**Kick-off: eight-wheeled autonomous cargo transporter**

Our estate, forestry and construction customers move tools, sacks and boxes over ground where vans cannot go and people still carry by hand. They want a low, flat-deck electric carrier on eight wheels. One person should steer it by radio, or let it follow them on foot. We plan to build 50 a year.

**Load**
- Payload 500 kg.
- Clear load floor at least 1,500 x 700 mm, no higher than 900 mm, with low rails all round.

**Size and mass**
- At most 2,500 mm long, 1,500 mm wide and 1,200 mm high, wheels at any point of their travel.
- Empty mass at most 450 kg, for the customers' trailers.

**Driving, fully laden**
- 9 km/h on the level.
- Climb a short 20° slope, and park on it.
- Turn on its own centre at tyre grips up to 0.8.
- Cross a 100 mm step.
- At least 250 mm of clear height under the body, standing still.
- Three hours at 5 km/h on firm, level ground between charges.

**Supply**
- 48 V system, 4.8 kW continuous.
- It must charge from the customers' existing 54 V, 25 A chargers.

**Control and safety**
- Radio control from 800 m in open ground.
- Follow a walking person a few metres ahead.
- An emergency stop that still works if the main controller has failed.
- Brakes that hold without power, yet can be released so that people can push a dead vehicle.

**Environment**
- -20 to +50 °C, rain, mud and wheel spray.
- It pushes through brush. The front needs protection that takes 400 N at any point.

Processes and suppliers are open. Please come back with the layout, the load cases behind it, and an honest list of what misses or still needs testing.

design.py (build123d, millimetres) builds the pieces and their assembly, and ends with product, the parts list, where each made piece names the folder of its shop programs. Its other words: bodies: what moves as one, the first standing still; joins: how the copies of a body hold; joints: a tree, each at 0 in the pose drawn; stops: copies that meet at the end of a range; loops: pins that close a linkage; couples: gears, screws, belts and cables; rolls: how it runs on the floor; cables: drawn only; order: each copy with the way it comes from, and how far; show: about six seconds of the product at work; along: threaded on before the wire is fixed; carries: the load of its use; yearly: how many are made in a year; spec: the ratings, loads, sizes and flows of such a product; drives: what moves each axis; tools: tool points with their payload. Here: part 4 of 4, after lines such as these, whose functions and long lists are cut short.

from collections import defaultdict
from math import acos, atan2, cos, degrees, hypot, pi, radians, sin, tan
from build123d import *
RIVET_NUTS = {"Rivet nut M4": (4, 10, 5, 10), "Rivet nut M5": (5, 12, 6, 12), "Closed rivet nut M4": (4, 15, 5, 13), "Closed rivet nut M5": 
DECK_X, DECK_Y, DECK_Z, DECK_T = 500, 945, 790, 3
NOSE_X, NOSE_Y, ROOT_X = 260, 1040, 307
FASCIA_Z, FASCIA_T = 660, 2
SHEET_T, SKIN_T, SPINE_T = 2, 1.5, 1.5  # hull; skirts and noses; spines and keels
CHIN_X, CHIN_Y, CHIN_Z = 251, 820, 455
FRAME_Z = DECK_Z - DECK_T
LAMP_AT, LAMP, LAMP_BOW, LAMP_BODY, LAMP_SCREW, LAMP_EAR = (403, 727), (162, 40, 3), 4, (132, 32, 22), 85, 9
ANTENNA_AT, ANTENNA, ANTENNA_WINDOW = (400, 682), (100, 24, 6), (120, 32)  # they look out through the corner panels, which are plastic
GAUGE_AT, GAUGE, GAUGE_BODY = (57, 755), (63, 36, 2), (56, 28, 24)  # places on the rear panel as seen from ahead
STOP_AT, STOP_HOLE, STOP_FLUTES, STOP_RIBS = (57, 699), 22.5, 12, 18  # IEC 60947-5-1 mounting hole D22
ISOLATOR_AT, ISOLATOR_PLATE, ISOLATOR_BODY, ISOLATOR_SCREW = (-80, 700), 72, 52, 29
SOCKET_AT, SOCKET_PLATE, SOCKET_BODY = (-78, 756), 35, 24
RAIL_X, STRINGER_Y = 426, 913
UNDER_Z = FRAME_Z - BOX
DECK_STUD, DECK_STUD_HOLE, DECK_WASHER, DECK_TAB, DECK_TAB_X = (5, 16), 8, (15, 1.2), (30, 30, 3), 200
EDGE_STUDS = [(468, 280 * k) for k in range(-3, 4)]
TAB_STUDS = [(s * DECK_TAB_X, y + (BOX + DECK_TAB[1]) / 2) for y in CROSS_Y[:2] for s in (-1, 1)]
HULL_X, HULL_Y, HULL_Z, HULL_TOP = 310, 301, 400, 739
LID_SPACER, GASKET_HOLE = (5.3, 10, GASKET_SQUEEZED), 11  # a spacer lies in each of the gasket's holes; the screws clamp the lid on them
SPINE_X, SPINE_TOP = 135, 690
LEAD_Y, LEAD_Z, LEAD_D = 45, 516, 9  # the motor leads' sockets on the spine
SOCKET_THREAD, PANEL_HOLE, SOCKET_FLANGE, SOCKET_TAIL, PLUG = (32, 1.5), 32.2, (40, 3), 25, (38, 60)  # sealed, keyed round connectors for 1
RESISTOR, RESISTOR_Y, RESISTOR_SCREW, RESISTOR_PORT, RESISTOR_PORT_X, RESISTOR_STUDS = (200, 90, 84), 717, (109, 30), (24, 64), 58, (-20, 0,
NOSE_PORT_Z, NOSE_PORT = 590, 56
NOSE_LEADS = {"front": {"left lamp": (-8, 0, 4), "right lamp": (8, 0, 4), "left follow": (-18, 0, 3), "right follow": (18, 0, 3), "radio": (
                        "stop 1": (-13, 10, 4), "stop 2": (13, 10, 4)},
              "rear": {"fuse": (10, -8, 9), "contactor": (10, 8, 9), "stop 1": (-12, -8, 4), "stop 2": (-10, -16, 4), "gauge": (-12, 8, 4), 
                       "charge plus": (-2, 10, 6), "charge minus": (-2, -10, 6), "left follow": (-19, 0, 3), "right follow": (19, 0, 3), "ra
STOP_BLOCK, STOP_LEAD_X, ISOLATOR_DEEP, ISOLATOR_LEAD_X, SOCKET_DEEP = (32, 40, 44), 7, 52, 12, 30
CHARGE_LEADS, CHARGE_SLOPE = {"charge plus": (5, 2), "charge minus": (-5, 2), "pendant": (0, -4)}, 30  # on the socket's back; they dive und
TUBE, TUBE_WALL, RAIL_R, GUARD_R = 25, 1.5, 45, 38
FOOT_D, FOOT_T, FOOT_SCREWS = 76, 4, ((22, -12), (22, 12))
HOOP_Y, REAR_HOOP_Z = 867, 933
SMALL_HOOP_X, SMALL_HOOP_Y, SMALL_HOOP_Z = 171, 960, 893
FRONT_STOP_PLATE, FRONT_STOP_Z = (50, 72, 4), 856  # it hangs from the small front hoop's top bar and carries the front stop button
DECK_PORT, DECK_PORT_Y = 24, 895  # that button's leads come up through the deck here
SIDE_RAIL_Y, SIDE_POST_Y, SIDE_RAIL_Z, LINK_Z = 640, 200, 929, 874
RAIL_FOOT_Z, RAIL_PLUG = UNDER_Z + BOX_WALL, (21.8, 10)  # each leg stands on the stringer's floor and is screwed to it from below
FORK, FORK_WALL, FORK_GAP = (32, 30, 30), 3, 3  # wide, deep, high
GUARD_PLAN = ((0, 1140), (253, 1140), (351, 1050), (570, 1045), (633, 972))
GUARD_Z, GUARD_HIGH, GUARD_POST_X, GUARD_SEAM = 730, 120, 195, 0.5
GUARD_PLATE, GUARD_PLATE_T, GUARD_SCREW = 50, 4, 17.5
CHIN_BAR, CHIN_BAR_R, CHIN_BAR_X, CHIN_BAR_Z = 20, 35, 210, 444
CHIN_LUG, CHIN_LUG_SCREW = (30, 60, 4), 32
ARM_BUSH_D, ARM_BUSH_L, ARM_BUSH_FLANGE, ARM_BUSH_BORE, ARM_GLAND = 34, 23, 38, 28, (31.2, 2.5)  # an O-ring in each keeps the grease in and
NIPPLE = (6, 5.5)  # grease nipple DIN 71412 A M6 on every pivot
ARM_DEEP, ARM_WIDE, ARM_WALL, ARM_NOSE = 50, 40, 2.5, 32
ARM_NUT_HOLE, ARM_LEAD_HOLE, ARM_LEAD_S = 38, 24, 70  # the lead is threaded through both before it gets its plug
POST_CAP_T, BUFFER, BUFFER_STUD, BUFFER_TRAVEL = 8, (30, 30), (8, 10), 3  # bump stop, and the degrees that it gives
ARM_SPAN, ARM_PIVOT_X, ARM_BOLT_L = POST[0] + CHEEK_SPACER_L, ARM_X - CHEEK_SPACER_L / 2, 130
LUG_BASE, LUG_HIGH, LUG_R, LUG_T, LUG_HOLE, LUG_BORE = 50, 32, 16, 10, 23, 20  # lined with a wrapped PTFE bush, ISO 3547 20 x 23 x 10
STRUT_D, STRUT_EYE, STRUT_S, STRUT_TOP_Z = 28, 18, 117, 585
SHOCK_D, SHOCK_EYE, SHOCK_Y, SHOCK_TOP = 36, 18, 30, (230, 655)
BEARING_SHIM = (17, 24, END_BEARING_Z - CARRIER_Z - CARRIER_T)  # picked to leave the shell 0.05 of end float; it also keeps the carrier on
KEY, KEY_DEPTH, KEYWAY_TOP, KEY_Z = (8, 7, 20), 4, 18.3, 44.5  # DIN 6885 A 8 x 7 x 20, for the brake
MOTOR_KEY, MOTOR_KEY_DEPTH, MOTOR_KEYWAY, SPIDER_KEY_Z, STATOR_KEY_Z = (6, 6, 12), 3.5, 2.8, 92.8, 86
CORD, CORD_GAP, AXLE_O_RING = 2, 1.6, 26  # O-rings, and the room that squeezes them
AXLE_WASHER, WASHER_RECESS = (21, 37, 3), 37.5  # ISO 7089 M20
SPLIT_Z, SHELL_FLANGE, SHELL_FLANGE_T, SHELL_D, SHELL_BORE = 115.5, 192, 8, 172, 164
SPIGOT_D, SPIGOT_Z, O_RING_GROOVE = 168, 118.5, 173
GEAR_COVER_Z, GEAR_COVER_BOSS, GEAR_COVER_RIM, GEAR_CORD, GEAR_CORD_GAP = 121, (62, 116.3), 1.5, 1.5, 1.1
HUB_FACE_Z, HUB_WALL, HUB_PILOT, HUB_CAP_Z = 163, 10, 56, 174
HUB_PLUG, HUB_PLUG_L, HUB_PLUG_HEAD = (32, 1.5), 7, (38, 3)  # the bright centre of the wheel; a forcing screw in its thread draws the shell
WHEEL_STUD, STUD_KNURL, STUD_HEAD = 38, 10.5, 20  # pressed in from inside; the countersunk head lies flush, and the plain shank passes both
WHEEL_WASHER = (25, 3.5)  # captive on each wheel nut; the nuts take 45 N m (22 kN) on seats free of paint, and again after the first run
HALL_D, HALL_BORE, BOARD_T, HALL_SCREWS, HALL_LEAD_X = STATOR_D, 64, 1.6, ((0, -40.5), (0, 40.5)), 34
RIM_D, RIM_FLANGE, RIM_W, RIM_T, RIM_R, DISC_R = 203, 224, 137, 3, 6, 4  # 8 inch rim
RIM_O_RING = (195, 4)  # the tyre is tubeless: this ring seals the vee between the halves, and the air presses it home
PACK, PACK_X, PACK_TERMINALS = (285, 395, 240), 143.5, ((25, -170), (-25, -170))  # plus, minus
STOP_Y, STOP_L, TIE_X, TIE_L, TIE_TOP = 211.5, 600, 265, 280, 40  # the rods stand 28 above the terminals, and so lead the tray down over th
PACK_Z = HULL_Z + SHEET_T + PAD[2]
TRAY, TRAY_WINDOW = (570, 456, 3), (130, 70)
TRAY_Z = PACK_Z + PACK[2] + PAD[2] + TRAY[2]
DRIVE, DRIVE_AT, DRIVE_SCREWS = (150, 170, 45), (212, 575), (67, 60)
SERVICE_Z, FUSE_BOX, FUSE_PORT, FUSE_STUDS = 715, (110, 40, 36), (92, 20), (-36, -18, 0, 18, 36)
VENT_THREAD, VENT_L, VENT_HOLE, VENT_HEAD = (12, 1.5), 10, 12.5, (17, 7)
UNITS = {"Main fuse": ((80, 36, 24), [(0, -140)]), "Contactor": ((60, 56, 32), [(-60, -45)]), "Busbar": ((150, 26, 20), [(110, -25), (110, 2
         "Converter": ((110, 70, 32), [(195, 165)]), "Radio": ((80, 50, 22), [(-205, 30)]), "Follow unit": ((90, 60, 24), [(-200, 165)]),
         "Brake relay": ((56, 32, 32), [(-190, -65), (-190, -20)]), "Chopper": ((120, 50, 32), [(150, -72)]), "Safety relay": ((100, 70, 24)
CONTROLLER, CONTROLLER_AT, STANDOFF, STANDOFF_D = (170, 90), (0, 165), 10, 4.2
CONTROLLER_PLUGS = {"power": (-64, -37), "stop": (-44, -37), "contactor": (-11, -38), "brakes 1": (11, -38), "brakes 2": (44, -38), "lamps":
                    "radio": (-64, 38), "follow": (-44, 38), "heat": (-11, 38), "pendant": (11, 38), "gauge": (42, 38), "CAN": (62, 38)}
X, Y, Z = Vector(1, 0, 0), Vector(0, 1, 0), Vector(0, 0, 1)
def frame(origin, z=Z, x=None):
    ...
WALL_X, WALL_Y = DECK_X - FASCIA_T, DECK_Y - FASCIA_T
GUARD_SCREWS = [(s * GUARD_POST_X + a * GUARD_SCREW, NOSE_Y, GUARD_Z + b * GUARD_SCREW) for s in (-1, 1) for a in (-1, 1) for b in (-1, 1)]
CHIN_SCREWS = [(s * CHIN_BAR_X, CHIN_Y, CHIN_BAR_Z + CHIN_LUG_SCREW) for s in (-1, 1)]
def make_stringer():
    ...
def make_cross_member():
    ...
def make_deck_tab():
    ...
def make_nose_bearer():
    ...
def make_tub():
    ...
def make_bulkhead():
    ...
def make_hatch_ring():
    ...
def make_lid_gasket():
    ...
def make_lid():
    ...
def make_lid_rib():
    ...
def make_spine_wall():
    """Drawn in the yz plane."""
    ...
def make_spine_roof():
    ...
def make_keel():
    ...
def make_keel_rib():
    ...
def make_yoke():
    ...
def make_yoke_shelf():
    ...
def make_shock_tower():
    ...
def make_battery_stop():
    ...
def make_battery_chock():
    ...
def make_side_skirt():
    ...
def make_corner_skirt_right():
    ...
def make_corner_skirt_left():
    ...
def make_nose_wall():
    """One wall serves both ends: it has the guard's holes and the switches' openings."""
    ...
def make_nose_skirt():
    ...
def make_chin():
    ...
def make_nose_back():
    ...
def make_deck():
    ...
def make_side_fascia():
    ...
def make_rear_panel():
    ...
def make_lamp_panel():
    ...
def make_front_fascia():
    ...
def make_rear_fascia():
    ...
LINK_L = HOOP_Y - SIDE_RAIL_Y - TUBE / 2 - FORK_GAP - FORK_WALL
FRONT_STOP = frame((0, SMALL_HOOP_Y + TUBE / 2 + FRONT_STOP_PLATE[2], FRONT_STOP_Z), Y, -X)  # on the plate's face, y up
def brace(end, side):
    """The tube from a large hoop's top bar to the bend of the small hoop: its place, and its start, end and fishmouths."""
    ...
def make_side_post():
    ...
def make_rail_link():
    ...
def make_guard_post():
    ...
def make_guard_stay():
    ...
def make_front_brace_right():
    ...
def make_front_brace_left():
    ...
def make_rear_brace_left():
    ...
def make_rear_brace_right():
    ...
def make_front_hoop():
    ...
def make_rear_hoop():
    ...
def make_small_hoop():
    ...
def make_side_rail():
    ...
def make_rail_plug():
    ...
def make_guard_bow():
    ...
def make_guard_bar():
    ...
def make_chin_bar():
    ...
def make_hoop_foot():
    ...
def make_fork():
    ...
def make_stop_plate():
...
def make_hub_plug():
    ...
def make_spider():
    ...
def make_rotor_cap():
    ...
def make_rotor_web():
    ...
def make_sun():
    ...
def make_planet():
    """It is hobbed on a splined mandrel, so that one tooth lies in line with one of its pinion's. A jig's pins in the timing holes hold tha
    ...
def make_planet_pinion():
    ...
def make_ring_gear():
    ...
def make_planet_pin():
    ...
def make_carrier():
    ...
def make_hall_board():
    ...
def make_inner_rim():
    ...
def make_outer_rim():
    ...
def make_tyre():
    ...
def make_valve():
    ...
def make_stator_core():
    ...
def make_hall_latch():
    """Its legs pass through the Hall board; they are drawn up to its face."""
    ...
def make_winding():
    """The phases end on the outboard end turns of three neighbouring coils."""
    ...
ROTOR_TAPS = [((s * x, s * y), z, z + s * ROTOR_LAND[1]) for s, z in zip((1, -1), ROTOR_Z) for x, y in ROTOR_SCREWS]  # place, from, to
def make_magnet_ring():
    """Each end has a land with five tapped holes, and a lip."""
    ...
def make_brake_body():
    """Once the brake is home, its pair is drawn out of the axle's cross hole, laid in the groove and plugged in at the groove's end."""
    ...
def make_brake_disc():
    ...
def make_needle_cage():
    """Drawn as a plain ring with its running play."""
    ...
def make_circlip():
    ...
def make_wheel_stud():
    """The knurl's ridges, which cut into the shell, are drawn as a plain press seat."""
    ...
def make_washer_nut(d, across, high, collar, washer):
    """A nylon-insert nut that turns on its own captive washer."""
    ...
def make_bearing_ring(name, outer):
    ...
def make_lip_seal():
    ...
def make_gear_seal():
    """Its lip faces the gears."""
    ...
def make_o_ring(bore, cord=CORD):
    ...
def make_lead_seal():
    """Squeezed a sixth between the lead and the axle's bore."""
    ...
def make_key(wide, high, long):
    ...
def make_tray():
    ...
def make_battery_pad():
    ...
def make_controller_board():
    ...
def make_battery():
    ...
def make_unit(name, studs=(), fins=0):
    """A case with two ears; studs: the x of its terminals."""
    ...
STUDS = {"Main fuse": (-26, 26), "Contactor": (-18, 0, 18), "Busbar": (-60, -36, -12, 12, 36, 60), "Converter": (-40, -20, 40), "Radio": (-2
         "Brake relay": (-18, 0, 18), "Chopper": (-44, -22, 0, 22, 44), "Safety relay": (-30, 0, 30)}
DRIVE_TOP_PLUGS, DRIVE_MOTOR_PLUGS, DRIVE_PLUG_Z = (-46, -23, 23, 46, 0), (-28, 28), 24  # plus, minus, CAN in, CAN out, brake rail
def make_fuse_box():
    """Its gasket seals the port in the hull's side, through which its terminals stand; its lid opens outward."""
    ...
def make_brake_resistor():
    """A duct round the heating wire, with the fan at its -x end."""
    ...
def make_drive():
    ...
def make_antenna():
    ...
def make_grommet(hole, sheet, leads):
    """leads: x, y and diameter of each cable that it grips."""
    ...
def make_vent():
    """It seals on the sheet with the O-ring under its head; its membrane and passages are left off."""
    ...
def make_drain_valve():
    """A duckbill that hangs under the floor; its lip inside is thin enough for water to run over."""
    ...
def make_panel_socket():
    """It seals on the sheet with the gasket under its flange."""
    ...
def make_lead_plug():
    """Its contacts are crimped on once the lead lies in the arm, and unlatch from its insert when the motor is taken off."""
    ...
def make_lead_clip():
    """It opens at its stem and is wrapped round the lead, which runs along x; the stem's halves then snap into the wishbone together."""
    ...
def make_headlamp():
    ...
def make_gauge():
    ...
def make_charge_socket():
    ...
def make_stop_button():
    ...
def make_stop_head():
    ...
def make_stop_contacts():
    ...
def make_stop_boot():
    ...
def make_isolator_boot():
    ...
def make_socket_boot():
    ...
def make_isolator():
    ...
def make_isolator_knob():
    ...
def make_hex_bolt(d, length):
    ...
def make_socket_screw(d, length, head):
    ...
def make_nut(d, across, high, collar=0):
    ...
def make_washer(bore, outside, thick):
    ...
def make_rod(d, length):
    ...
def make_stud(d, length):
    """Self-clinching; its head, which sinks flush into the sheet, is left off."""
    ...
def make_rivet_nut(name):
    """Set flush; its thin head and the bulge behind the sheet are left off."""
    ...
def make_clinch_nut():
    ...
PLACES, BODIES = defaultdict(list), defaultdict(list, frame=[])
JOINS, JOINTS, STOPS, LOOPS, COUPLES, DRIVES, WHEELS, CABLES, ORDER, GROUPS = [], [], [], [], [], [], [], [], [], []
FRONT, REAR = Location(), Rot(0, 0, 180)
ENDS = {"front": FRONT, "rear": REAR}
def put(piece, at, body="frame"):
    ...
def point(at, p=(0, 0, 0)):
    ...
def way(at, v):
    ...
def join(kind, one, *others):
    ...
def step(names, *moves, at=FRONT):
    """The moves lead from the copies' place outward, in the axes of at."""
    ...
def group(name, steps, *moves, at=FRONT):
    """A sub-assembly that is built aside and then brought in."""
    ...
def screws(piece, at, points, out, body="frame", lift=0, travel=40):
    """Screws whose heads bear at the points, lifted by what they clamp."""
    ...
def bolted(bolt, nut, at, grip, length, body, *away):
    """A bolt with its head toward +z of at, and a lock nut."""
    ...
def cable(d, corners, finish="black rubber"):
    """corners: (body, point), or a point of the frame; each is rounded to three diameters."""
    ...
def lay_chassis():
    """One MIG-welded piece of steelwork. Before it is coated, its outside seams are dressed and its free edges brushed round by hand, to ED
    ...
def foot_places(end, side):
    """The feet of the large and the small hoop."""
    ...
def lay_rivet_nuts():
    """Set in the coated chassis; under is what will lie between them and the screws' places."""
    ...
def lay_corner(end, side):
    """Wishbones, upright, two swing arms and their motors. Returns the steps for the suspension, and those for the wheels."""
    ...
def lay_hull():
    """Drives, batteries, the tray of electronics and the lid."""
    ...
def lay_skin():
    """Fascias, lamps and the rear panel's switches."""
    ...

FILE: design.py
def lay_guard():
    bow, bar, chin = put("Guard bow", Pos(0, 0, GUARD_Z)), put("Guard bar", Pos(0, 0, GUARD_Z)), put("Chin bar", FRONT)
    (x0, y0), (x1, y1) = GUARD_PLAN[1:3]
    posts, stays, plates, lugs = [], [], [], []
    for s in (1, -1):
        posts += [put("Guard post", frame((s * x, y, GUARD_Z - GUARD_HIGH / 2), Z, line))
                  for x, y, line in ((GUARD_POST_X, y0, X), ((x0 + x1) / 2, (y0 + y1) / 2, Vector(s * (x1 - x0), y1 - y0)))]
        stays.append(put("Guard stay", frame((s * GUARD_POST_X, y0, GUARD_Z), -Y, Z)))
        plates.append(put("Guard plate", frame((s * GUARD_POST_X, NOSE_Y, GUARD_Z), Y, X)))
        lugs.append(put("Chin lug", frame((s * CHIN_BAR_X, CHIN_Y, CHIN_BAR_Z), -Y, X)))
        join("weld", stays[-1], posts[-2], plates[-1])
    join("weld", bow, bar, *posts)
    join("weld", bar, chin, *posts)
    join("weld", chin, *lugs)
    steps = step(bow) + step(posts, -Z * 140) + step(bar, -Z * 40) + step(stays, -Y * 120) + step(plates, -Y * 30) + step(chin, -Z * 40) + step(lugs, -Y * 30)
    steps = group("guard", steps, -Z * 40, Y * 280)
    return steps + screws("Screw M5x16", FRONT, GUARD_SCREWS, Y, lift=GUARD_PLATE_T, travel=140) + screws("Screw M5x16", FRONT, CHIN_SCREWS, -Y, lift=CHIN_LUG[2])


def lay_deck():
    deck = put("Deck", Pos(0, 0, FRAME_Z))
    studs = [put("Deck stud", end * frame((x, y, DECK_Z), -Z)) for end in ENDS.values() for x, y in EDGE_STUDS + TAB_STUDS]
    join("press", deck, *studs)  # before the deck is coated
    steps = group("deck", step(deck) + step(studs, Z * 30), Z * 60)
    port = put("Deck grommet", Pos(0, DECK_PORT_Y, DECK_Z))
    join("snap", port, deck)
    steps += step(port, Z * 40)
    for end in ENDS.values():
        edge, tabs = ([put("Deck nut", end * frame((x, y, FRAME_Z - t), -Z)) for x, y in points] for points, t in ((EDGE_STUDS, SKIN_T), (TAB_STUDS, DECK_TAB[2])))
        steps += step(edge, -Z * 200, X * 250, at=end) + step(tabs, -Z * 700)
    return steps


def lay_rails():
    steps = []
    for side in ENDS.values():
        at = side * Pos(RAIL_X, 0, 0)
        rail = put("Side rail", at * Rot(0, 0, 90))
        posts = [put("Side post", at * frame((0, s * SIDE_POST_Y, SIDE_RAIL_Z), -Z, Y)) for s in (-1, 1)]
        join("weld", rail, *posts)
        legs = {-SIDE_RAIL_Y: rail, -SIDE_POST_Y: posts[0], SIDE_POST_Y: posts[1], SIDE_RAIL_Y: rail}
        plugs = [put("Rail plug", at * Pos(0, y, RAIL_FOOT_Z)) for y in legs]
        for plug, tube in zip(plugs, legs.values()):
            join("weld", plug, tube)  # ground flush
        sub = step(rail) + step(posts, -Z * 30) + step(plugs, -Z * 30)
        for s in (-1, 1):
            link_at = at * frame((0, s * SIDE_RAIL_Y, LINK_Z), Y * s, Z)
            link, fork = put("Rail link", link_at), put("Fork", at * frame((0, s * (SIDE_RAIL_Y + LINK_L), LINK_Z), Z, X * s))
            join("weld", link, rail, fork)
            sub += step(link, Z * 30, at=link_at) + step(fork, Z * 30, at=link_at)
        steps += group("side rail", sub, Z * 80) + step([put("Rail screw", at * frame((0, y, UNDER_Z), -Z)) for y in legs], -Z * 170, X * 250, at=at)
    for name, end in ENDS.items():
        hoop, small = put(f"{name.capitalize()} hoop", end * Pos(0, HOOP_Y, 0)), put("Small hoop", end * Pos(0, SMALL_HOOP_Y, 0))
        braces = [put(f"{name.capitalize()} brace {'right' if (s > 0) == (name == 'front') else 'left'}", end * brace(name, s)[0]) for s in (1, -1)]
        places = foot_places(end, -1) + foot_places(end, 1)
        feet = [put("Hoop foot", place) for place in places]
        join("weld", hoop, *braces, *feet[::2])
        plates = [put("Stop plate", FRONT_STOP)] if name == "front" else []
        join("weld", small, *braces, *feet[1::2], *plates)
        drop = way(brace(name, 1)[0], Z * 40)
        sub = step(hoop) + step(braces, (0, *drop[1:]), at=end) + step(small, (0, *drop[1:]), at=end) + step(feet, -Z * 30)
        sub += [entry for plate in plates for entry in step(plate, Y * 30)]
        steps += group("hoop", sub, Y * 54, Z * 160, at=end) + [s for place in places for s in screws("Foot screw", place, FOOT_SCREWS, Z, travel=40)]
        steps += [entry for s in (-1, 1) for entry in bolted("Fork bolt", "Lock nut M6", end * frame((s * RAIL_X, HOOP_Y, LINK_Z), X * s), FORK[0], 40, "frame")]
    contacts = put("Stop contacts", FRONT_STOP * Pos(0, 0, -FRONT_STOP_PLATE[2]))
    button = [put("Stop button", FRONT_STOP), put("Stop head", FRONT_STOP, "front stop head")]
    boot = put("Stop boot", FRONT_STOP * Pos(0, 0, -FRONT_STOP_PLATE[2] - STOP_BLOCK[2]))
    JOINTS.append({"name": "front stop button", "type": "slide", "on": "frame", "moves": "front stop head", "at": point(FRONT_STOP), "axis": [0, -1, 0], "range": [0, 4], "holds_by": button})
    join("press", boot, contacts)
    steps += step(contacts, -Y * 200) + step(button, Y * 60) + step(boot, -Y * 200)
    return steps


#   48 V, 100 A steady and 300 A for seconds (the controller's cap): both packs, each with its own fuse > main fuse (150 A) > isolator > contactor > plus busbar >
#     four dual drives and the chopper; minus busbar > packs. The main leads are 25 mm2, those to the drives 16 mm2. The chassis carries no current.
#   58 V, 43 A steady and 68 A for 10 s: chopper > two brake resistors (6 mm2), whose fans run off their own terminals. With full or cold packs they take 2.5 kW without a break;
#     15 % laden at top speed returns 2.3 kW. The controller reads the thermistors of chopper and resistors, and slows a steeper descent to suit.
#   48 V, 4 A, the brake rail: isolator > branch fuse (7.5 A) > brake relay 1 > brake relay 2 > each drive's through terminal > its two brakes. It is taken ahead of the
#     contactor, so the motors cannot feed it, and it has no other source.
#   54 V, 25 A: charge socket > branch fuse (30 A) > main fuse > packs, with the isolator open or shut; its minus lead goes to the minus busbar.
#   12 V, 10 A: isolator > branch fuse (5 A) > converter > controller board (4 A fuse) > safety relay, coils of contactor and brake relays, headlamps, radio, follow unit, gauge.
#     The board's own minus lead takes their current back to the converter.
#   5 V, 30 mA a wheel: each drive > Hall board, latches and thermistor.
# Each wheel's lead carries three phases (4 mm2 in FEP; 29 A rated, 97 A for 10 s), the Hall and thermistor wires and the brake's pair (48 V, 0.5 A) from its channel of the
# corner's drive, and parts at its 100 A plug on the spine. The controller commands the drives over one CAN line and reads the packs over RS485.
# Each stop button has two contacts, each with its own lead to the safety relay. At its terminals front and rear are joined in series, one pair in each of its two channels.
# The relay drops out on an open, a short or a difference between the channels.
# Run line 1 feeds the coils of contactor and brake relay 1, run line 2 that of brake relay 2; each also feeds one channel of the drives' safe torque off, by the CAN lead.
# Pressed, either button stops the drives and closes all eight brakes without the processor, by either line. The processor reads both lines and the mirror contacts of
# the contactor and both relays at every stop, and does not start again if one has stuck.
# To push the vehicle, a hold-to-run pendant is plugged into the charge socket, beside the battery gauge; its plug passes 48 V through if the packs are flat. It only grounds
# the two relays' coils, so the brakes close when it is let go or pulled out, and the stop buttons and the isolator still overrule it. Grey cables have several cores.
def lay_cables():
    red, black, grey = "red rubber", "black rubber", "grey rubber"
    stud = lambda name, k, copy=0: (UNITS[name][1][copy][0] + STUDS[name][k], UNITS[name][1][copy][1], TRAY_Z + UNITS[name][0][2] + 8)
    plug = lambda name: (CONTROLLER_AT[0] + CONTROLLER_PLUGS[name][0], CONTROLLER_AT[1] + CONTROLLER_PLUGS[name][1], TRAY_Z + STANDOFF - TRAY[2] + BOARD_T)
    drive = lambda sx, sy, k: (sx * DRIVE_AT[0] + sy * DRIVE_TOP_PLUGS[k], sy * (HULL_Y - SHEET_T - DRIVE_PLUG_Z), DRIVE_AT[1] + DRIVE[1] / 2 + 10)
    fuse = lambda k: (12 - HULL_X, FUSE_STUDS[k], SERVICE_Z)
    over = lambda p, z: (p[0], p[1], z)

    def arched(d, a, b, z, finish):
        cable(d, [a, over(a, z), over(b, z), b], finish)

    def to_nose(end, lead, start, z, ending, finish):
        """Over the tray's edge, down, along the spine and through the nose's grommet."""
        (x, above, d), sy = NOSE_LEADS[end][lead], 1 if end == "front" else -1
        cable(d, [start, over(start, z), (x, sy * 262, z), (x, sy * 262, NOSE_PORT_Z + above), (x, sy * (CHIN_Y + 35), NOSE_PORT_Z + above), *ending], finish)

    def to_side(d, start, terminal, finish):
        """To a terminal in the hull's left side."""
        cable(d, [start, over(start, terminal[2]), (terminal[0] + 30, *terminal[1:]), terminal], finish)

    def to_resistor(sy, k, d, start, z, finish):
        """Over the tray's edge, down, along the spine and up to a terminal in its roof."""
        x, y, lane = sy * RESISTOR_PORT_X, sy * (RESISTOR_Y + RESISTOR_STUDS[k]), NOSE_PORT_Z + 20 - 10 * k
        cable(d, [start, over(start, z), (x + 10 * k, sy * 262, z), (x + 10 * k, sy * 262, lane), (x, y, lane), (x, y, SPINE_TOP - 12)], finish)

    def behind(at, depth, dx=0):
        return [(-at[0] + dx, 45 + depth - NOSE_Y, at[1]), (-at[0] + dx, depth - NOSE_Y, at[1])]

    def charge(lead):
        """Under the nose bearer and up into the socket's boot."""
        x, z = CHARGE_LEADS[lead]
        return [(x - SOCKET_AT[0], SOCKET_DEEP + back - NOSE_Y, SOCKET_AT[1] + z - drop) for back, drop in ((110, 28), (36, 36 * tan(radians(CHARGE_SLOPE))), (0, 0))]

    for s in (-1, 1):
        plus, minus, data = [(s * PACK_X + x, y, PACK_Z + PACK[2] + h) for (x, y), h in zip((*PACK_TERMINALS, (0, PACK_TERMINALS[0][1])), (20, 20, 14))]
        arched(9, plus, stud("Main fuse", 0), 724 + 5 * s, red)
        arched(9, minus, stud("Busbar", 0, 1), 724 - 5 * s, black)
        arched(4, data, plug("gauge"), 712, grey)
    to_nose("rear", "fuse", stud("Main fuse", 1), 726, behind(ISOLATOR_AT, ISOLATOR_DEEP, ISOLATOR_LEAD_X), red)
    to_nose("rear", "contactor", stud("Contactor", 0), 730, behind(ISOLATOR_AT, ISOLATOR_DEEP, -ISOLATOR_LEAD_X), red)
    for k, s in enumerate((-1, 1)):
        to_nose("rear", f"stop {k + 1}", stud("Safety relay", k), 722, behind(STOP_AT, FASCIA_T + SKIN_T + STOP_BLOCK[2], s * STOP_LEAD_X), grey)
        x, y = s * STOP_LEAD_X, DECK_PORT_Y
        to_nose("front", f"stop {k + 1}", stud("Safety relay", k), 733,
                [(x, y, 640), (x, y, FRONT_STOP_Z), (x, SMALL_HOOP_Y + TUBE / 2 - STOP_BLOCK[2], FRONT_STOP_Z)], grey)
        arched(4, stud("Brake relay", 1, k), plug(f"brakes {k + 1}"), 724, grey)
        to_resistor(s, 0, 6, stud("Chopper", 0), 726, red)
        to_resistor(s, 1, 6, stud("Chopper", 1), 719, black)
        to_resistor(s, 2, 4, plug("heat"), 705, grey)
    to_nose("rear", "gauge", plug("gauge"), 716, [(-GAUGE_AT[0], -900, 715), (-GAUGE_AT[0], -990, 730), (-GAUGE_AT[0], GAUGE_BODY[2] - NOSE_Y, GAUGE_AT[1] - 6)], grey)
    x, above, d = NOSE_LEADS["rear"]["charge plus"]
    cable(d, [fuse(0), (-240, *fuse(0)[1:]), (x, -262, SERVICE_Z), (x, -262, NOSE_PORT_Z + above), (x, -CHIN_Y - 35, NOSE_PORT_Z + above), *charge("charge plus")], red)
    to_nose("rear", "charge minus", stud("Busbar", 0, 1), 712, charge("charge minus"), black)
    to_nose("rear", "pendant", plug("pendant"), 709, charge("pendant"), grey)
    for k, (d, start) in enumerate(((6, stud("Main fuse", 1)), (4, stud("Contactor", 0)), (4, stud("Brake relay", 0)), (4, stud("Converter", 2))), 1):
        to_side(d, start, fuse(k), red)
    arched(4, stud("Brake relay", 2), stud("Brake relay", 2, 1), 712, red)
    arched(5, stud("Safety relay", 2), plug("stop"), 708, grey)
    arched(9, stud("Contactor", 2), stud("Busbar", 0), 728, red)
    arched(7, stud("Busbar", 5), stud("Chopper", 4), 722, red)
    arched(7, stud("Busbar", 5, 1), stud("Chopper", 3), 728, black)
    arched(4, stud("Chopper", 2), plug("heat"), 712, grey)
    arched(4, stud("Contactor", 1), plug("contactor"), 714, grey)
    arched(4, stud("Busbar", 5, 1), stud("Converter", 1), 712, black)
    arched(4, stud("Converter", 0), plug("power"), 710, red)
    arched(4, stud("Converter", 1), plug("power"), 716, black)
    arched(4, stud("Radio", 2), plug("radio"), 706, grey)
    arched(4, stud("Follow unit", 4), plug("follow"), 703, grey)
    corners = [(1, 1), (1, -1), (-1, -1), (-1, 1)]
    for k, (sx, sy) in enumerate(corners):
        end, side = "front" if sy > 0 else "rear", "right" if sx > 0 else "left"
        arched(7, stud("Busbar", k + 1), drive(sx, sy, 0), 733 - 2 * k, red)
        arched(7, stud("Busbar", k + 1, 1), drive(sx, sy, 1), 718 + 2 * k, black)
        arched(4, drive(*corners[k - 1], 3) if k else plug("CAN"), drive(sx, sy, 2), 708, grey)
        arched(4, stud("Brake relay", 0, 1), drive(sx, sy, 4), 715, red)
        antenna = lambda x, z: [(sx * 240, sy * 922, z), (sx * x, sy * 922, z), (sx * x, sy * (WALL_Y - ANTENNA[2]), z)]
        to_nose(end, f"{side} follow", stud("Follow unit", k), 702 + 3 * k, antenna(ANTENNA_AT[0] - 30, ANTENNA_AT[1] - 5), black)
        if sx == sy:
            to_nose(end, "radio", stud("Radio", int(sy > 0)), 700, antenna(ANTENNA_AT[0] + 30, ANTENNA_AT[1] + 5), black)
        if sy > 0:
            y = DECK_Y - LAMP_BODY[2] + 6
            to_nose(end, f"{side} lamp", plug("lamps"), 700, [(sx * 240, y, LAMP_AT[1]), (sx * (LAMP_AT[0] - LAMP_BODY[0] / 2), y, LAMP_AT[1])], grey)


ORDER += lay_chassis() + lay_rivet_nuts()
CORNERS = [lay_corner(end, side) for end in ENDS for side in ("right", "left")]
ORDER += [s for suspension, _ in CORNERS for s in suspension] + lay_hull() + lay_skin() + lay_guard() + lay_deck() + lay_rails() + [s for _, wheels in CORNERS for s in wheels]
lay_cables()


def copies(piece, shape):
    return [at * shape for at in PLACES[piece]]


if __name__ == "__main__":
    assembly = Compound(children=[
        *copies("Tub", make_tub()),  # Tub
        *copies("Battery stop", make_battery_stop()),  # Battery stop
        *copies("Battery chock", make_battery_chock()),  # Battery chock
        *copies("Bulkhead", make_bulkhead()),  # Bulkhead
        *copies("Hatch ring", make_hatch_ring()),  # Hatch ring
        *copies("Spine wall", make_spine_wall()),  # Spine wall
        *copies("Spine roof", make_spine_roof()),  # Spine roof
        *copies("Keel", make_keel()),  # Keel
        *copies("Keel rib", make_keel_rib()),  # Keel rib
        *copies("Yoke", make_yoke()),  # Yoke
        *copies("Yoke shelf", make_yoke_shelf()),  # Yoke shelf
        *copies("Shock tower", make_shock_tower()),  # Shock tower
        *copies("Lug", make_lug()),  # Lug
        *copies("Nose back", make_nose_back()),  # Nose back
        *copies("Chin", make_chin()),  # Chin
        *copies("Nose skirt", make_nose_skirt()),  # Nose skirt
        *copies("Nose wall", make_nose_wall()),  # Nose wall
        *copies("Cross member", make_cross_member()),  # Cross member
        *copies("Deck tab", make_deck_tab()),  # Deck tab
        *copies("Nose bearer", make_nose_bearer()),  # Nose bearer
        *copies("Stringer", make_stringer()),  # Stringer
        *copies("Side skirt", make_side_skirt()),  # Side skirt
        *copies("Corner skirt right", make_corner_skirt_right()),  # Corner skirt right
        *copies("Corner skirt left", make_corner_skirt_left()),  # Corner skirt left
        *copies("Deck", make_deck()),  # Deck
        *copies("Side fascia", make_side_fascia()),  # Side fascia
        *copies("Front fascia", make_front_fascia()),  # Front fascia
        *copies("Rear fascia", make_rear_fascia()),  # Rear fascia
        *copies("Lamp panel", make_lamp_panel()),  # Lamp panel
        *copies("Rear panel", make_rear_panel()),  # Rear panel
        *copies("Lid", make_lid()),  # Lid
        *copies("Lid rib", make_lid_rib()),  # Lid rib
        *copies("Lid gasket", make_lid_gasket()),  # Lid gasket
        *copies("Tray", make_tray()),  # Tray
        *copies("Battery pad", make_battery_pad()),  # Battery pad
        *copies("Front hoop", make_front_hoop()),  # Front hoop
        *copies("Rear hoop", make_rear_hoop()),  # Rear hoop
        *copies("Small hoop", make_small_hoop()),  # Small hoop
        *copies("Front brace right", make_front_brace_right()),  # Front brace right
        *copies("Front brace left", make_front_brace_left()),  # Front brace left
        *copies("Rear brace right", make_rear_brace_right()),  # Rear brace right
        *copies("Rear brace left", make_rear_brace_left()),  # Rear brace left
        *copies("Hoop foot", make_hoop_foot()),  # Hoop foot
        *copies("Side rail", make_side_rail()),  # Side rail
        *copies("Side post", make_side_post()),  # Side post
        *copies("Rail link", make_rail_link()),  # Rail link
        *copies("Rail plug", make_rail_plug()),  # Rail plug
        *copies("Fork", make_fork()),  # Fork
        *copies("Stop plate", make_stop_plate()),  # Stop plate
        *copies("Guard bow", make_guard_bow()),  # Guard bow
        *copies("Guard bar", make_guard_bar()),  # Guard bar
        *copies("Guard post", make_guard_post()),  # Guard post
        *copies("Guard stay", make_guard_stay()),  # Guard stay
        *copies("Guard plate", make_guard_plate()),  # Guard plate
        *copies("Guard backing", make_guard_backing()),  # Guard backing
        *copies("Guard gusset", make_guard_gusset()),  # Guard gusset
        *copies("Chin bar", make_chin_bar()),  # Chin bar
        *copies("Chin lug", make_chin_lug()),  # Chin lug
        *copies("Pivot barrel", make_pivot_barrel()),  # Pivot barrel
        *copies("Wishbone leg", make_wishbone_leg()),  # Wishbone leg
        *copies("Wishbone bridge", make_wishbone_bridge()),  # Wishbone bridge
        *copies("Post", make_post()),  # Post
        *copies("Post cap", make_post_cap()),  # Post cap
        *copies("Clevis web", make_clevis_web()),  # Clevis web
        *copies("Clevis ear", make_clevis_ear()),  # Clevis ear
        *copies("Clevis gusset", make_clevis_gusset()),  # Clevis gusset
        *copies("Cheek", make_cheek()),  # Cheek
        *copies("Arm tube", make_arm_tube()),  # Arm tube
        *copies("Arm boss", make_arm_boss()),  # Arm boss
        *copies("Motor plate", make_motor_plate()),  # Motor plate
        *copies("Arm guard", make_arm_guard()),  # Arm guard
        *copies("Arm end", make_arm_end()),  # Arm end
        *copies("Bush", make_bush()),  # Bush
        *copies("Arm bush", make_arm_bush()),  # Arm bush
        *copies("Pivot shim", make_pivot_shim()),  # Pivot shim
        *copies("Shock sleeve", make_shock_sleeve()),  # Shock sleeve
        *copies("Long sleeve", make_long_sleeve()),  # Long sleeve
        *copies("Short sleeve", make_short_sleeve()),  # Short sleeve
        *copies("Eye sleeve", make_eye_sleeve()),  # Eye sleeve
        *copies("Axle", make_axle()),  # Axle
        *copies("Axle flange", make_axle_flange()),  # Axle flange
        *copies("Hub cover", make_hub_cover()),  # Hub cover
        *copies("Hub shell", make_hub_shell()),  # Hub shell
        *copies("Gear cover", make_gear_cover()),  # Gear cover
        *copies("Seal ring", make_seal_ring()),  # Seal ring
        *copies("Spider", make_spider()),  # Spider
        *copies("Rotor cap", make_rotor_cap()),  # Rotor cap
        *copies("Rotor web", make_rotor_web()),  # Rotor web
        *copies("Sun", make_sun()),  # Sun
        *copies("Planet", make_planet()),  # Planet
        *copies("Planet pinion", make_planet_pinion()),  # Planet pinion
        *copies("Ring gear", make_ring_gear()),  # Ring gear
        *copies("Planet pin", make_planet_pin()),  # Planet pin
        *copies("Carrier", make_carrier()),  # Carrier
        *copies("Inner rim", make_inner_rim()),  # Inner rim
        *copies("Outer rim", make_outer_rim()),  # Outer rim
        *copies("Hall board", make_hall_board()),  # Hall board
        *copies("Controller board", make_controller_board()),  # Controller board
        *copies("Arm lug", make_arm_lug()),  # Arm lug
        *copies("Cheek spacer", make_cheek_spacer()),  # Cheek spacer
        *copies("Strut barrel", make_barrel(*STRUT)),  # Strut barrel
        *copies("Strut plunger", make_plunger(*STRUT)),  # Strut plunger
        *copies("Shock barrel", make_barrel(*SHOCK)),  # Shock barrel
        *copies("Shock plunger", make_plunger(*SHOCK)),  # Shock plunger
        *copies("Buffer", make_buffer()),  # Buffer
        *copies("Eye bush", make_washer(LUG_BORE, LUG_HOLE, LUG_T)),  # Eye bush

        *copies("Pivot O-ring", make_o_ring(ARM_BUSH_BORE)),  # Pivot O-ring
        *copies("Grease nipple", make_nipple()),  # Grease nipple
        *copies("Stator core", make_stator_core()),  # Stator core
        *copies("Stator winding", make_winding()),  # Stator winding
        *copies("Magnet ring", make_magnet_ring()),  # Magnet ring
        *copies("Hall latch", make_hall_latch()),  # Hall latch
        *copies("Brake body", make_brake_body()),  # Brake body
        *copies("Brake disc", make_brake_disc()),  # Brake disc
        *copies("Bearing 6006 inner", make_bearing_ring("6006", False)),  # Bearing 6006 inner
        *copies("Bearing 6006 outer", make_bearing_ring("6006", True)),  # Bearing 6006 outer
        *copies("Bearing 6807 inner", make_bearing_ring("6807", False)),  # Bearing 6807 inner
        *copies("Bearing 6807 outer", make_bearing_ring("6807", True)),  # Bearing 6807 outer
        *copies("Bearing 6905 inner", make_bearing_ring("6905", False)),  # Bearing 6905 inner
        *copies("Bearing 6905 outer", make_bearing_ring("6905", True)),  # Bearing 6905 outer
        *copies("Bearing 6203 inner", make_bearing_ring("6203", False)),  # Bearing 6203 inner
        *copies("Bearing 6203 outer", make_bearing_ring("6203", True)),  # Bearing 6203 outer
        *copies("Needle cage", make_needle_cage()),  # Needle cage
        *copies("Circlip", make_circlip()),  # Circlip
        *copies("Bearing shim", make_washer(*BEARING_SHIM)),  # Bearing shim
        *copies("Lip seal", make_lip_seal()),  # Lip seal
        *copies("Gear seal", make_gear_seal()),  # Gear seal
        *copies("O-ring", make_o_ring(SPIGOT_D)),  # O-ring
        *copies("Gear O-ring", make_o_ring(SHELL_BORE, GEAR_CORD)),  # Gear O-ring
        *copies("Rim O-ring", make_o_ring(*RIM_O_RING)),  # Rim O-ring
        *copies("Axle O-ring", make_o_ring(AXLE_O_RING)),  # Axle O-ring
        *copies("Lead seal", make_lead_seal()),  # Lead seal
        *copies("Ring screw", make_socket_screw(5, 16, "sunk")),  # Ring screw
        *copies("Rotor screw", make_socket_screw(3, 8, "sunk")),  # Rotor screw
        *copies("Hub plug", make_hub_plug()),  # Hub plug
        *copies("Key", make_key(*KEY)),  # Key
        *copies("Motor key", make_key(*MOTOR_KEY)),  # Motor key
        *copies("Axle washer", make_washer(*AXLE_WASHER)),  # Axle washer
        *copies("Axle nut", make_nut(20, 30, 10)),  # Axle nut
        *copies("Tyre", make_tyre()),  # Tyre
        *copies("Valve", make_valve()),  # Valve
        *copies("Wheel stud", make_wheel_stud()),  # Wheel stud
        *copies("Wheel nut", make_washer_nut(10, 16, 8.4, 11.4, WHEEL_WASHER)),  # Wheel nut
        *copies("Rim screw", make_socket_screw(6, 12, "button")),  # Rim screw
        *copies("Rim nut", make_nut(6, 10, 5.2)),  # Rim nut
        *copies("Battery", make_battery()),  # Battery
        *copies("Motor drive", make_drive()),  # Motor drive
        *copies("Main fuse", make_unit("Main fuse", STUDS["Main fuse"])),  # Main fuse
        *copies("Branch fuses", make_fuse_box()),  # Branch fuses
        *copies("Brake relay", make_unit("Brake relay", STUDS["Brake relay"])),  # Brake relay
        *copies("Chopper", make_unit("Chopper", STUDS["Chopper"], 2)),  # Chopper
        *copies("Brake resistor", make_brake_resistor()),  # Brake resistor
        *copies("Safety relay", make_unit("Safety relay", STUDS["Safety relay"])),  # Safety relay
        *copies("Contactor", make_unit("Contactor", STUDS["Contactor"])),  # Contactor
        *copies("Busbar", make_unit("Busbar", STUDS["Busbar"])),  # Busbar
        *copies("Converter", make_unit("Converter", STUDS["Converter"], 3)),  # Converter
        *copies("Radio", make_unit("Radio", STUDS["Radio"])),  # Radio
        *copies("Follow unit", make_unit("Follow unit", STUDS["Follow unit"])),  # Follow unit
        *copies("Antenna", make_antenna()),  # Antenna
        *copies("Lead grommet", make_grommet(ARM_LEAD_HOLE, ARM_WALL, [(0, 0, LEAD_D)])),  # Lead grommet
        *copies("Deck grommet", make_grommet(DECK_PORT, DECK_T, [(s * STOP_LEAD_X, 0, NOSE_LEADS["front"]["stop 1"][2]) for s in (-1, 1)])),  # Deck grommet
        *copies("Lead clip", make_lead_clip()),  # Lead clip
        *copies("Lead plug", make_lead_plug()),  # Lead plug
        *copies("Lead socket", make_panel_socket()),  # Lead socket
        *copies("Socket nut", make_nut(SOCKET_THREAD[0], 36, 5)),  # Socket nut
        *copies("Front nose grommet", make_grommet(NOSE_PORT, SKIN_T, NOSE_LEADS["front"].values())),  # Front nose grommet
        *copies("Rear nose grommet", make_grommet(NOSE_PORT, SKIN_T, NOSE_LEADS["rear"].values())),  # Rear nose grommet
        *copies("Drain valve", make_drain_valve()),  # Drain valve
        *copies("Vent", make_vent()),  # Vent
        *copies("Vent nut", make_nut(VENT_THREAD[0], 18, 6)),  # Vent nut
        *copies("Lid spacer", make_washer(*LID_SPACER)),  # Lid spacer
        *copies("Headlamp", make_headlamp()),  # Headlamp
        *copies("Battery gauge", make_gauge()),  # Battery gauge
        *copies("Charge socket", make_charge_socket()),  # Charge socket
        *copies("Stop button", make_stop_button()),  # Stop button
        *copies("Stop head", make_stop_head()),  # Stop head
        *copies("Stop contacts", make_stop_contacts()),  # Stop contacts
        *copies("Isolator", make_isolator()),  # Isolator
        *copies("Isolator knob", make_isolator_knob()),  # Isolator knob
        *copies("Stop boot", make_stop_boot()),  # Stop boot
        *copies("Isolator boot", make_isolator_boot()),  # Isolator boot
        *copies("Socket boot", make_socket_boot()),  # Socket boot
        *copies("Wishbone bolt", make_hex_bolt(12, 190)),  # Wishbone bolt
        *copies("Upright bolt", make_hex_bolt(12, 200)),  # Upright bolt
        *copies("Arm bolt", make_hex_bolt(12, ARM_BOLT_L)),  # Arm bolt
        *copies("Shock bolt", make_hex_bolt(10, 90)),  # Shock bolt
        *copies("Strut bolt", make_hex_bolt(10, 60)),  # Strut bolt
        *copies("Fork bolt", make_hex_bolt(6, 40)),  # Fork bolt
        *copies("Lock nut M12", make_nut(12, 18, 10.8, 14.4)),  # Lock nut M12
        *copies("Lock nut M10", make_nut(10, 16, 8.4, 11.4)),  # Lock nut M10
        *copies("Lock nut M6", make_nut(6, 10, 5.2, 7)),  # Lock nut M6
        *copies("Lock nut M5", make_nut(5, 8, 4.7, 6.2)),  # Lock nut M5
        *copies("Motor bolt", make_socket_screw(8, 16, "cap")),  # Motor bolt
        *copies("Rail screw", make_socket_screw(8, 16, "cap")),  # Rail screw
        *copies("Cover screw", make_socket_screw(5, 16, "cap")),  # Cover screw
        *copies("Board screw", make_socket_screw(3, 6, "button")),  # Board screw
        *copies("Screw M4x8", make_socket_screw(4, 8, "button")),  # Screw M4x8
        *copies("Screw M4x12", make_socket_screw(4, 12, "button")),  # Screw M4x12
        *copies("Screw M4x16", make_socket_screw(4, 16, "button")),  # Screw M4x16
        *copies("Screw M5x16", make_socket_screw(5, 16, "button")),  # Screw M5x16
        *copies("Rivet nut M4", make_rivet_nut("Rivet nut M4")),  # Rivet nut M4
        *copies("Rivet nut M5", make_rivet_nut("Rivet nut M5")),  # Rivet nut M5
        *copies("Closed rivet nut M4", make_rivet_nut("Closed rivet nut M4")),  # Closed rivet nut M4
        *copies("Closed rivet nut M5", make_rivet_nut("Closed rivet nut M5")),  # Closed rivet nut M5
        *copies("Clinch nut", make_clinch_nut()),  # Clinch nut
        *copies("Deck stud", make_stud(*DECK_STUD)),  # Deck stud
        *copies("Deck nut", make_washer_nut(5, 8, 4.7, 6.2, DECK_WASHER)),  # Deck nut
        *copies("Foot screw", make_socket_screw(5, 20, "sunk")),  # Foot screw
        *copies("Tie rod", make_rod(5, TIE_L)),  # Tie rod
        *copies("Standoff", make_washer(3, STANDOFF_D, STANDOFF)),  # Standoff
    ])

S235, S355, ALLOY, GEAR_STEEL, STAINLESS = "mild steel S235", "structural steel S355", "alloy steel 42CrMo4", "case-hardening steel 16MnCr5", "stainless steel 304"
AL_SHEET, AL_TUBE, AL_BAR, AL_CAST, EPDM = "aluminium 5052-H32", "aluminium 6063-T6", "aluminium 6061-T6", "aluminium A356", "rubber EPDM"
BLACK, ORANGE, BARE, STEEL, BRONZE = "#1b1b1d paint", "#f8762c paint", "aluminium", "steel", "bronze"
RUBBER, PLASTIC, GREEN, BLACKENED = "black rubber", "black plastic", "green plastic", "blackened steel"
GAS_STRUT, GAS_SHOCK = (f"oil-damped air spring strut {d} with negative chamber and rubber end cushions, 50 N rising to {most} N" for d, most in ((STRUT_D, 2600), (SHOCK_D, 3400)))
MOTOR, BRAKE = "frameless outer-rotor brushless motor 161 x 50.5, 18 slots, 20 poles, 48 V 1200 W, 9.5 N m at 1200 rpm, 32 N m peak", "spring-applied brake 24 N m, 48 V"
ISOLATOR, STOP_SWITCH = "rotary battery isolator switch 48 V 250 A with detents, IP67", "latching mushroom head D22 for a contact block, IP67"


def made(name, material, finish, **more):
    return {name: {"folder": name.lower().replace(" ", "_"), "material": material, "finish": finish, **more}}


def bought(name, grams, finish, **more):
    return {"bought": name, "grams": grams, "finish": finish, **more}


def thread(male, d, pitch, start, end, at=(0, 0)):
    return {"male": male, "d": d, "pitch": pitch, "from": [*at, start], "to": [*at, end]}


def lifted(axle=0, end=None):
    return {**{f"{side} {k} arm": 30 * (k == axle) for side in ("left", "right") for k in (1, 2, 3, 4)},
            **{f"{name} {side} lower wishbone": 22 * (name == end) for name in ENDS for side in ("left", "right")}}


product = {
    "name": "Eight-wheeled cargo transporter",
    "yearly": 50,
    "pieces": {
        **made("Tub", S235, BLACK),
        **made("Battery stop", S235, BLACK),
        **made("Battery chock", S235, BLACK),
        **made("Bulkhead", S235, BLACK),
        **made("Hatch ring", S235, BLACK),
        **made("Spine wall", S235, BLACK),
        **made("Spine roof", S235, BLACK),
        **made("Keel", S235, BLACK),
        **made("Keel rib", S235, BLACK),
        **made("Yoke", S355, BLACK),
        **made("Yoke shelf", S235, BLACK),
        **made("Shock tower", S235, BLACK),
        **made("Lug", S355, BLACK),
        **made("Nose back", S235, BLACK),
        **made("Chin", S235, BLACK),
        **made("Nose skirt", S235, BLACK),
        **made("Nose wall", S235, BLACK),
        **made("Cross member", S235, BLACK),
        **made("Deck tab", S235, BLACK),
        **made("Nose bearer", S235, BLACK),
        **made("Stringer", S235, BLACK),
        **made("Side skirt", S235, BLACK),
        **made("Corner skirt right", S235, BLACK),
        **made("Corner skirt left", S235, BLACK),
        **made("Deck", AL_SHEET, ORANGE),
        **made("Side fascia", AL_SHEET, ORANGE),
        **made("Front fascia", AL_SHEET, ORANGE),
        **made("Rear fascia", AL_SHEET, ORANGE),
        **made("Lamp panel", "ASA", ORANGE),
        **made("Rear panel", "ASA", ORANGE),
        **made("Lid", AL_SHEET, BARE),
        **made("Lid rib", AL_TUBE, BARE),
        **made("Lid gasket", "foam", RUBBER),
        **made("Tray", AL_SHEET, BARE),
        **made("Battery pad", EPDM, RUBBER),
        **made("Front hoop", S235, BLACK),
        **made("Rear hoop", S235, BLACK),
        **made("Small hoop", S235, BLACK),
        **made("Front brace right", S235, BLACK),
        **made("Front brace left", S235, BLACK),
        **made("Rear brace right", S235, BLACK),
        **made("Rear brace left", S235, BLACK),
        **made("Hoop foot", S235, BLACK),
        **made("Side rail", S235, BLACK),
        **made("Side post", S235, BLACK),
        **made("Rail link", S235, BLACK),
        **made("Rail plug", S235, BLACK),
        **made("Fork", S235, BLACK),
        **made("Stop plate", S235, BLACK),
        **made("Guard bow", S235, BLACK),
        **made("Guard bar", S235, BLACK),
        **made("Guard post", S235, BLACK),
        **made("Guard stay", S235, BLACK),
        **made("Guard plate", S235, BLACK),
        **made("Guard backing", S235, BLACK),
        **made("Guard gusset", S235, BLACK),
        **made("Chin bar", S235, BLACK),
        **made("Chin lug", S235, BLACK),
        **made("Pivot barrel", S355, BLACK),
        **made("Wishbone leg", S355, BLACK),
        **made("Wishbone bridge", S355, BLACK),
        **made("Post", S355, BLACK),
        **made("Post cap", S355, BLACK),
        **made("Clevis web", S355, BLACK),
        **made("Clevis ear", S355, BLACK),
        **made("Clevis gusset", S355, BLACK),
        **made("Cheek", S355, BLACK),
        **made("Arm tube", S355, BLACK),
        **made("Arm boss", S355, BLACK),
        **made("Motor plate", S355, BLACK),
        **made("Arm guard", S235, BLACK),
        **made("Arm end", S235, BLACK),
        **made("Bush", "phosphor bronze", BRONZE),
        **made("Arm bush", "phosphor bronze", BRONZE),
        **made("Pivot shim", "stainless spring steel 301", STEEL),
        **made("Shock sleeve", STAINLESS, STEEL),
        **made("Long sleeve", "stainless steel 420", STEEL),
        **made("Short sleeve", "stainless steel 420", STEEL),
        **made("Eye sleeve", STAINLESS, STEEL),
        **made("Axle", ALLOY, STEEL),
        **made("Axle flange", "steel C45", BLACK),
        **made("Hub cover", AL_CAST, BLACK),
        **made("Hub shell", AL_CAST, BLACK),
        **made("Gear cover", AL_BAR, BARE),
        **made("Seal ring", GEAR_STEEL, STEEL),
        **made("Spider", AL_BAR, BARE),
        **made("Rotor cap", AL_BAR, BARE),
        **made("Rotor web", AL_BAR, BARE),
        **made("Sun", GEAR_STEEL, STEEL),
        **made("Planet", GEAR_STEEL, STEEL),
        **made("Planet pinion", GEAR_STEEL, STEEL),
        **made("Ring gear", ALLOY, STEEL),
        **made("Planet pin", GEAR_STEEL, STEEL),
        **made("Carrier", ALLOY, STEEL),
        **made("Inner rim", AL_SHEET, BLACK),
        **made("Outer rim", AL_SHEET, BLACK),
        **made("Hall board", "FR4", GREEN),
        **made("Controller board", "FR4", GREEN),
        **made("Arm lug", S355, BLACK),
        **made("Cheek spacer", S355, BLACK),
        "Strut barrel": bought(GAS_STRUT, 230, BLACK),
        "Strut plunger": bought(GAS_STRUT, 150, BLACK),
        "Shock barrel": bought(GAS_SHOCK, 380, BLACK),
        "Shock plunger": bought(GAS_SHOCK, 260, BLACK),
        "Buffer": bought("rubber buffer 30 x 30 with stud M8 x 10", 38, RUBBER, material="rubber NR", threads=[thread(True, BUFFER_STUD[0], 1.25, 0, -BUFFER_STUD[1])]),
        "Eye bush": bought("PTFE-lined wrapped bronze bush 20 x 23 x 10", 8, BRONZE),
        "Pivot O-ring": {"bought": "ORING 28x2"},
        "Grease nipple": bought("grease nipple DIN 71412 A M6", 3, "zinc steel", threads=[thread(True, NIPPLE[0], 1, 0, -NIPPLE[1])]),
        "Stator core": bought(MOTOR, 1150, STEEL),
        "Stator winding": bought(MOTOR, 650, "copper"),
        "Magnet ring": bought(MOTOR, 1230, STEEL, threads=[thread(False, 3, 0.5, start, end, at) for at, start, end in ROTOR_TAPS]),
        "Hall latch": bought("bipolar Hall latch SS41F, TO-92 flat, 4.5 to 24 V", 0.1, PLASTIC),
        "Brake body": bought(BRAKE, 1250, STEEL),
        "Brake disc": bought(BRAKE, 70, "dark grey plastic"),
        **{f"Bearing {name} {ring}": bought(f"ball bearing {name}-2RS C3", grams, STEEL)
           for name, rings in {"6006": (35, 80), "6807": (10, 20), "6905": (14, 28), "6203": (20, 45)}.items() for ring, grams in zip(("inner", "outer"), rings)},
        "Needle cage": bought("needle roller cage K 12 x 15 x 17", 6, STEEL),
        "Circlip": bought("circlip DIN 471 22 x 1.2", 1.5, BLACKENED, material="spring steel"),
        "Bearing shim": bought("shim ring DIN 988 17 x 24 x 1", 1.8, STEEL),
        "Lip seal": bought("radial shaft seal 42 x 55 x 7", 12, RUBBER, material="rubber NBR"),
        "Gear seal": bought("radial shaft seal 45 x 52 x 4", 3, RUBBER, material="rubber NBR"),
        "O-ring": {"bought": "ORING 168x2"},
        "Gear O-ring": {"bought": "ORING 164x1.5"},
        "Rim O-ring": {"bought": "ORING 195x4"},
        "Axle O-ring": {"bought": "ORING 26x2"},
        "Lead seal": bought("sealing bush 12 x 9 x 10", 1, RUBBER, material="rubber NBR"),
        "Ring screw": {"bought": "ISO10642 M5x16"},
        "Rotor screw": {"bought": "ISO10642 M3x8"},
        "Hub plug": bought("hexagon socket screw plug M32 x 1.5 with sealing collar", 22, "aluminium", material=AL_BAR, threads=[thread(True, *HUB_PLUG, 0, -HUB_PLUG_L)]),
        "Key": bought("parallel key DIN 6885 A 8 x 7 x 20", 8, STEEL),
        "Motor key": bought("parallel key DIN 6885 A 6 x 6 x 12", 3, STEEL),
        "Axle washer": {"bought": "ISO7089 M20"},
        "Axle nut": {"bought": "ISO4035 M20x1.5"},
        "Tyre": bought("smooth tubeless tyre 16 x 6.50-8, run at 1 bar", 3600, "#2c2c2e rubber", material="rubber NR"),
        "Valve": bought("snap-in tubeless valve TR438 for an 8.8 hole", 8, RUBBER, material="rubber EPDM"),
        "Wheel stud": bought("press-in wheel stud M10 x 38, knurled, countersunk head, class 10.9", 28, "zinc steel", threads=[thread(True, 10, 1.5, HUB_WALL + 2 * RIM_T, WHEEL_STUD)]),
        "Wheel nut": bought("wheel lock nut M10, class 10, with captive hardened washer 25 x 3.5", 22, "zinc steel", threads=[thread(False, 10, 1.5, WHEEL_WASHER[1], WHEEL_WASHER[1] + 8.4)]),
        "Rim screw": {"bought": "ISO7380 M6x12", "finish": BLACKENED},
        "Rim nut": {"bought": "ISO4032 M6"},
        "Battery": bought("LiFePO4 battery pack 48 V 50 Ah with 100 A fuse, protection board, thermistors, RS485, touch-proof terminals and two handles", 35000, "dark blue paint"),
        "Motor drive": bought("dual brushless motor drive 48 V, 2 x 100 A peak, CAN, with two-channel safe torque off and through terminals for the brakes", 1200, BARE),
        "Main fuse": bought("fuse 150 A 80 V in holder", 140, PLASTIC),
        "Branch fuses": bought("sealed bulkhead fuse box IP67 with fuses 30 A, 7.5 A and 5 A, 80 V", 130, PLASTIC),
        "Brake relay": bought("DC relay 80 V 20 A with varistor, normally open, with force-guided mirror contact, coil 12 V 2 W", 70, PLASTIC),
        "Chopper": bought("brake chopper 58 V, 50 A continuous and 80 A for 10 s, with thermistor, for outside resistors", 300, BARE),
        "Brake resistor": bought("fan-cooled brake resistor 1.7 ohm, 1250 W continuous and 2 kW for 10 s, IP55, with finger guards, thermistor, thermal cut-out and gasket", 1200, BLACK),
        "Safety relay": bought("two-channel emergency stop safety relay 12 V 2 W with cross-fault detection, two outputs 6 A, PL e", 160, "yellow plastic"),
        "Contactor": bought("contactor 48 V 200 A with precharge and mirror contact, coil 12 V 4 W", 380, PLASTIC),
        "Busbar": bought("insulated busbar 250 A, six studs", 260, "copper"),
        "Converter": bought("DC converter 48 V to 12 V 10 A", 320, BARE),
        "Radio": bought("radio control receiver 12 V 2 W, 1 km, in a set with its transmitter", 90, PLASTIC),
        "Follow unit": bought("UWB follow unit with inertial sensor 12 V 3 W, in a set with its tag", 140, PLASTIC),
        "Antenna": bought("adhesive flat antenna for UWB and 2.4 GHz, IP67", 18, PLASTIC),
        "Lead grommet": bought("split cable grommet 24 x 9", 4, RUBBER, material=EPDM),
        "Deck grommet": bought("cable grommet 24, pierced for two 4 mm leads", 4, RUBBER, material=EPDM),
        "Lead clip": bought("wrap-around push-mount cable guide 10 for a 6.5 hole", 2, PLASTIC, material="PA6"),
        "Lead plug": bought("keyed field-assembled motor plug M32 IP67, removable crimp contacts 3 x 100 A and 8 signal pins", 95, PLASTIC, threads=[thread(False, *SOCKET_THREAD, 5, 15)]),
        "Lead socket": bought("keyed panel socket M32 IP67, 3 x 100 A and 8 signal pins", 70, PLASTIC, threads=[thread(True, *SOCKET_THREAD, 0, -12), thread(True, *SOCKET_THREAD, 15, 3)]),
        "Socket nut": bought("panel nut M32 x 1.5", 12, "zinc steel", threads=[thread(False, *SOCKET_THREAD, 0, 5)]),
        **{f"{end.capitalize()} nose grommet": bought(f"membrane cable entry grommet 56 IP66, pierced for {len(leads)} cables", 20, RUBBER, material=EPDM) for end, leads in NOSE_LEADS.items()},
        "Drain valve": bought("duckbill drain valve for a 12 hole", 1, RUBBER, material=EPDM),
        "Vent": bought("screw-in membrane vent M12 x 1.5 with O-ring, IP68, 4 l/min at 70 mbar", 3, PLASTIC, material="PA6", threads=[thread(True, *VENT_THREAD, 0, -VENT_L)]),
        "Vent nut": {"bought": "ISO4035 M12x1.5"},
        "Lid spacer": bought("spacer washer 5.3 x 10 x 2, stainless steel", 1, STEEL),
        "Headlamp": bought("LED headlamp 12 V 10 W", 190, "white plastic"),
        "Battery gauge": bought("snap-in battery gauge 12 V, potted with its lead, IP67", 35, "light grey plastic"),
        "Charge socket": bought("snap-in charge socket 54 V 25 A with three signal pins and cap, IP67", 45, "light grey plastic"),
        "Stop button": bought(STOP_SWITCH, 28, "#b8141c plastic", threads=[thread(True, 22, 1, 0, -16)]),
        "Stop head": bought(STOP_SWITCH, 17, "#e8202a plastic"),
        "Stop contacts": bought("contact block 2 NC 6 A with ring nut", 40, PLASTIC, threads=[thread(False, 22, 1, 0, -14)]),
        "Isolator": bought(ISOLATOR, 300, BARE),
        "Isolator knob": bought(ISOLATOR, 40, PLASTIC),
        "Stop boot": bought("sealing boot IP67 for a contact block, two leads", 30, RUBBER, material=EPDM),
        "Isolator boot": bought("terminal boot IP67 for a battery switch 52, two leads", 28, RUBBER, material=EPDM),
        "Socket boot": bought("rear boot IP67 for a panel socket 24, three leads", 7, RUBBER, material=EPDM),
        "Wishbone bolt": bought("hexagon bolt with shank ISO 4014 M12 x 190, class 8.8", 182, "zinc steel", threads=[thread(True, 12, 1.75, -154, -190)]),
        "Upright bolt": bought("hexagon bolt with shank ISO 4014 M12 x 200, class 8.8", 190, "zinc steel", threads=[thread(True, 12, 1.75, -164, -200)]),
        "Arm bolt": bought(f"hexagon bolt with shank ISO 4014 M12 x {ARM_BOLT_L}, class 8.8", 129, "zinc steel", threads=[thread(True, 12, 1.75, 36 - ARM_BOLT_L, -ARM_BOLT_L)]),
        "Shock bolt": bought("hexagon bolt with shank ISO 4014 M10 x 90, class 10.9", 66, "zinc steel", threads=[thread(True, 10, 1.5, -64, -90)]),
        "Strut bolt": {"bought": "ISO4017 M10x60"},
        "Fork bolt": {"bought": "ISO4017 M6x40", "finish": BLACKENED},
        "Lock nut M12": {"bought": "ISO7040 M12"},
        "Lock nut M10": {"bought": "ISO7040 M10"},
        "Lock nut M6": {"bought": "ISO7040 M6", "finish": BLACKENED},
        "Lock nut M5": {"bought": "ISO7040 M5"},
        "Motor bolt": {"bought": "ISO4762 M8x16", "finish": "zinc steel"},
        "Rail screw": {"bought": "ISO4762 M8x16", "finish": BLACKENED},
        "Cover screw": {"bought": "ISO4762 M5x16", "finish": BLACKENED},
        "Board screw": {"bought": "ISO7380 M3x6"},
        "Screw M4x8": {"bought": "ISO7380 M4x8", "finish": BLACKENED},
        "Screw M4x12": {"bought": "ISO7380 M4x12", "finish": BLACKENED},
        "Screw M4x16": {"bought": "ISO7380 M4x16", "finish": BLACKENED},
        "Screw M5x16": {"bought": "ISO7380 M5x16", "finish": BLACKENED},
        **{name: bought(f"{name} x {long}, steel, thin head", round(d * long / 35, 1), "zinc steel", threads=[thread(False, d, {4: 0.7, 5: 0.8}[d], -start, -end)])
           for name, (d, long, start, end) in RIVET_NUTS.items()},
        "Clinch nut": {"bought": "CLINCH M4"},
        "Deck stud": {"bought": "STUD M5x16", "finish": ORANGE},
        "Deck nut": bought("nylon-insert nut M5 with captive washer 15", 3, "zinc steel", threads=[thread(False, 5, 0.8, DECK_WASHER[1], DECK_WASHER[1] + 4.7)]),
        "Foot screw": {"bought": "ISO10642 M5x20", "finish": BLACKENED},
        "Tie rod": {"bought": "ROD M5x280"},
        "Standoff": {"bought": "STANDOFF M3x10"},
    },
    "bodies": dict(BODIES),
    "joins": JOINS,
    "joints": JOINTS,
    "stops": STOPS,
    "loops": LOOPS,
    "couples": COUPLES,
    "drives": DRIVES,
    "rolls": {"along": [0, 1, 0], "wheels": WHEELS},
    "cables": CABLES,
    "order": ORDER,
    "tools": [{"on": "Deck-1", "at": [0, 0, DECK_Z], "payload_kg": 500}],
    "carries": [{"on": ["Deck-1"], "newtons": 4900}],
    "show": [
        {"move": {"roll": 500}, "seconds": 1},
        {"move": {"roll": 850, **lifted(axle=1)}, "seconds": 0.7},
        {"move": {"roll": 1200, **lifted(end="front")}, "seconds": 0.7},
        {"move": {"roll": 1550, **lifted(axle=2)}, "seconds": 0.7},
        {"move": {"roll": 1900, **lifted(axle=3)}, "seconds": 0.7},
        {"move": {"roll": 2250, **lifted(end="rear")}, "seconds": 0.7},
        {"move": {"roll": 2600, **lifted(axle=4)}, "seconds": 0.7},
        {"move": {"roll": 3000, **lifted()}, "seconds": 0.8},
    ],
    "spec": {"size": [2230, 1290, 1047], "grams": 350000, "volts": 48, "watts": 4800},
}
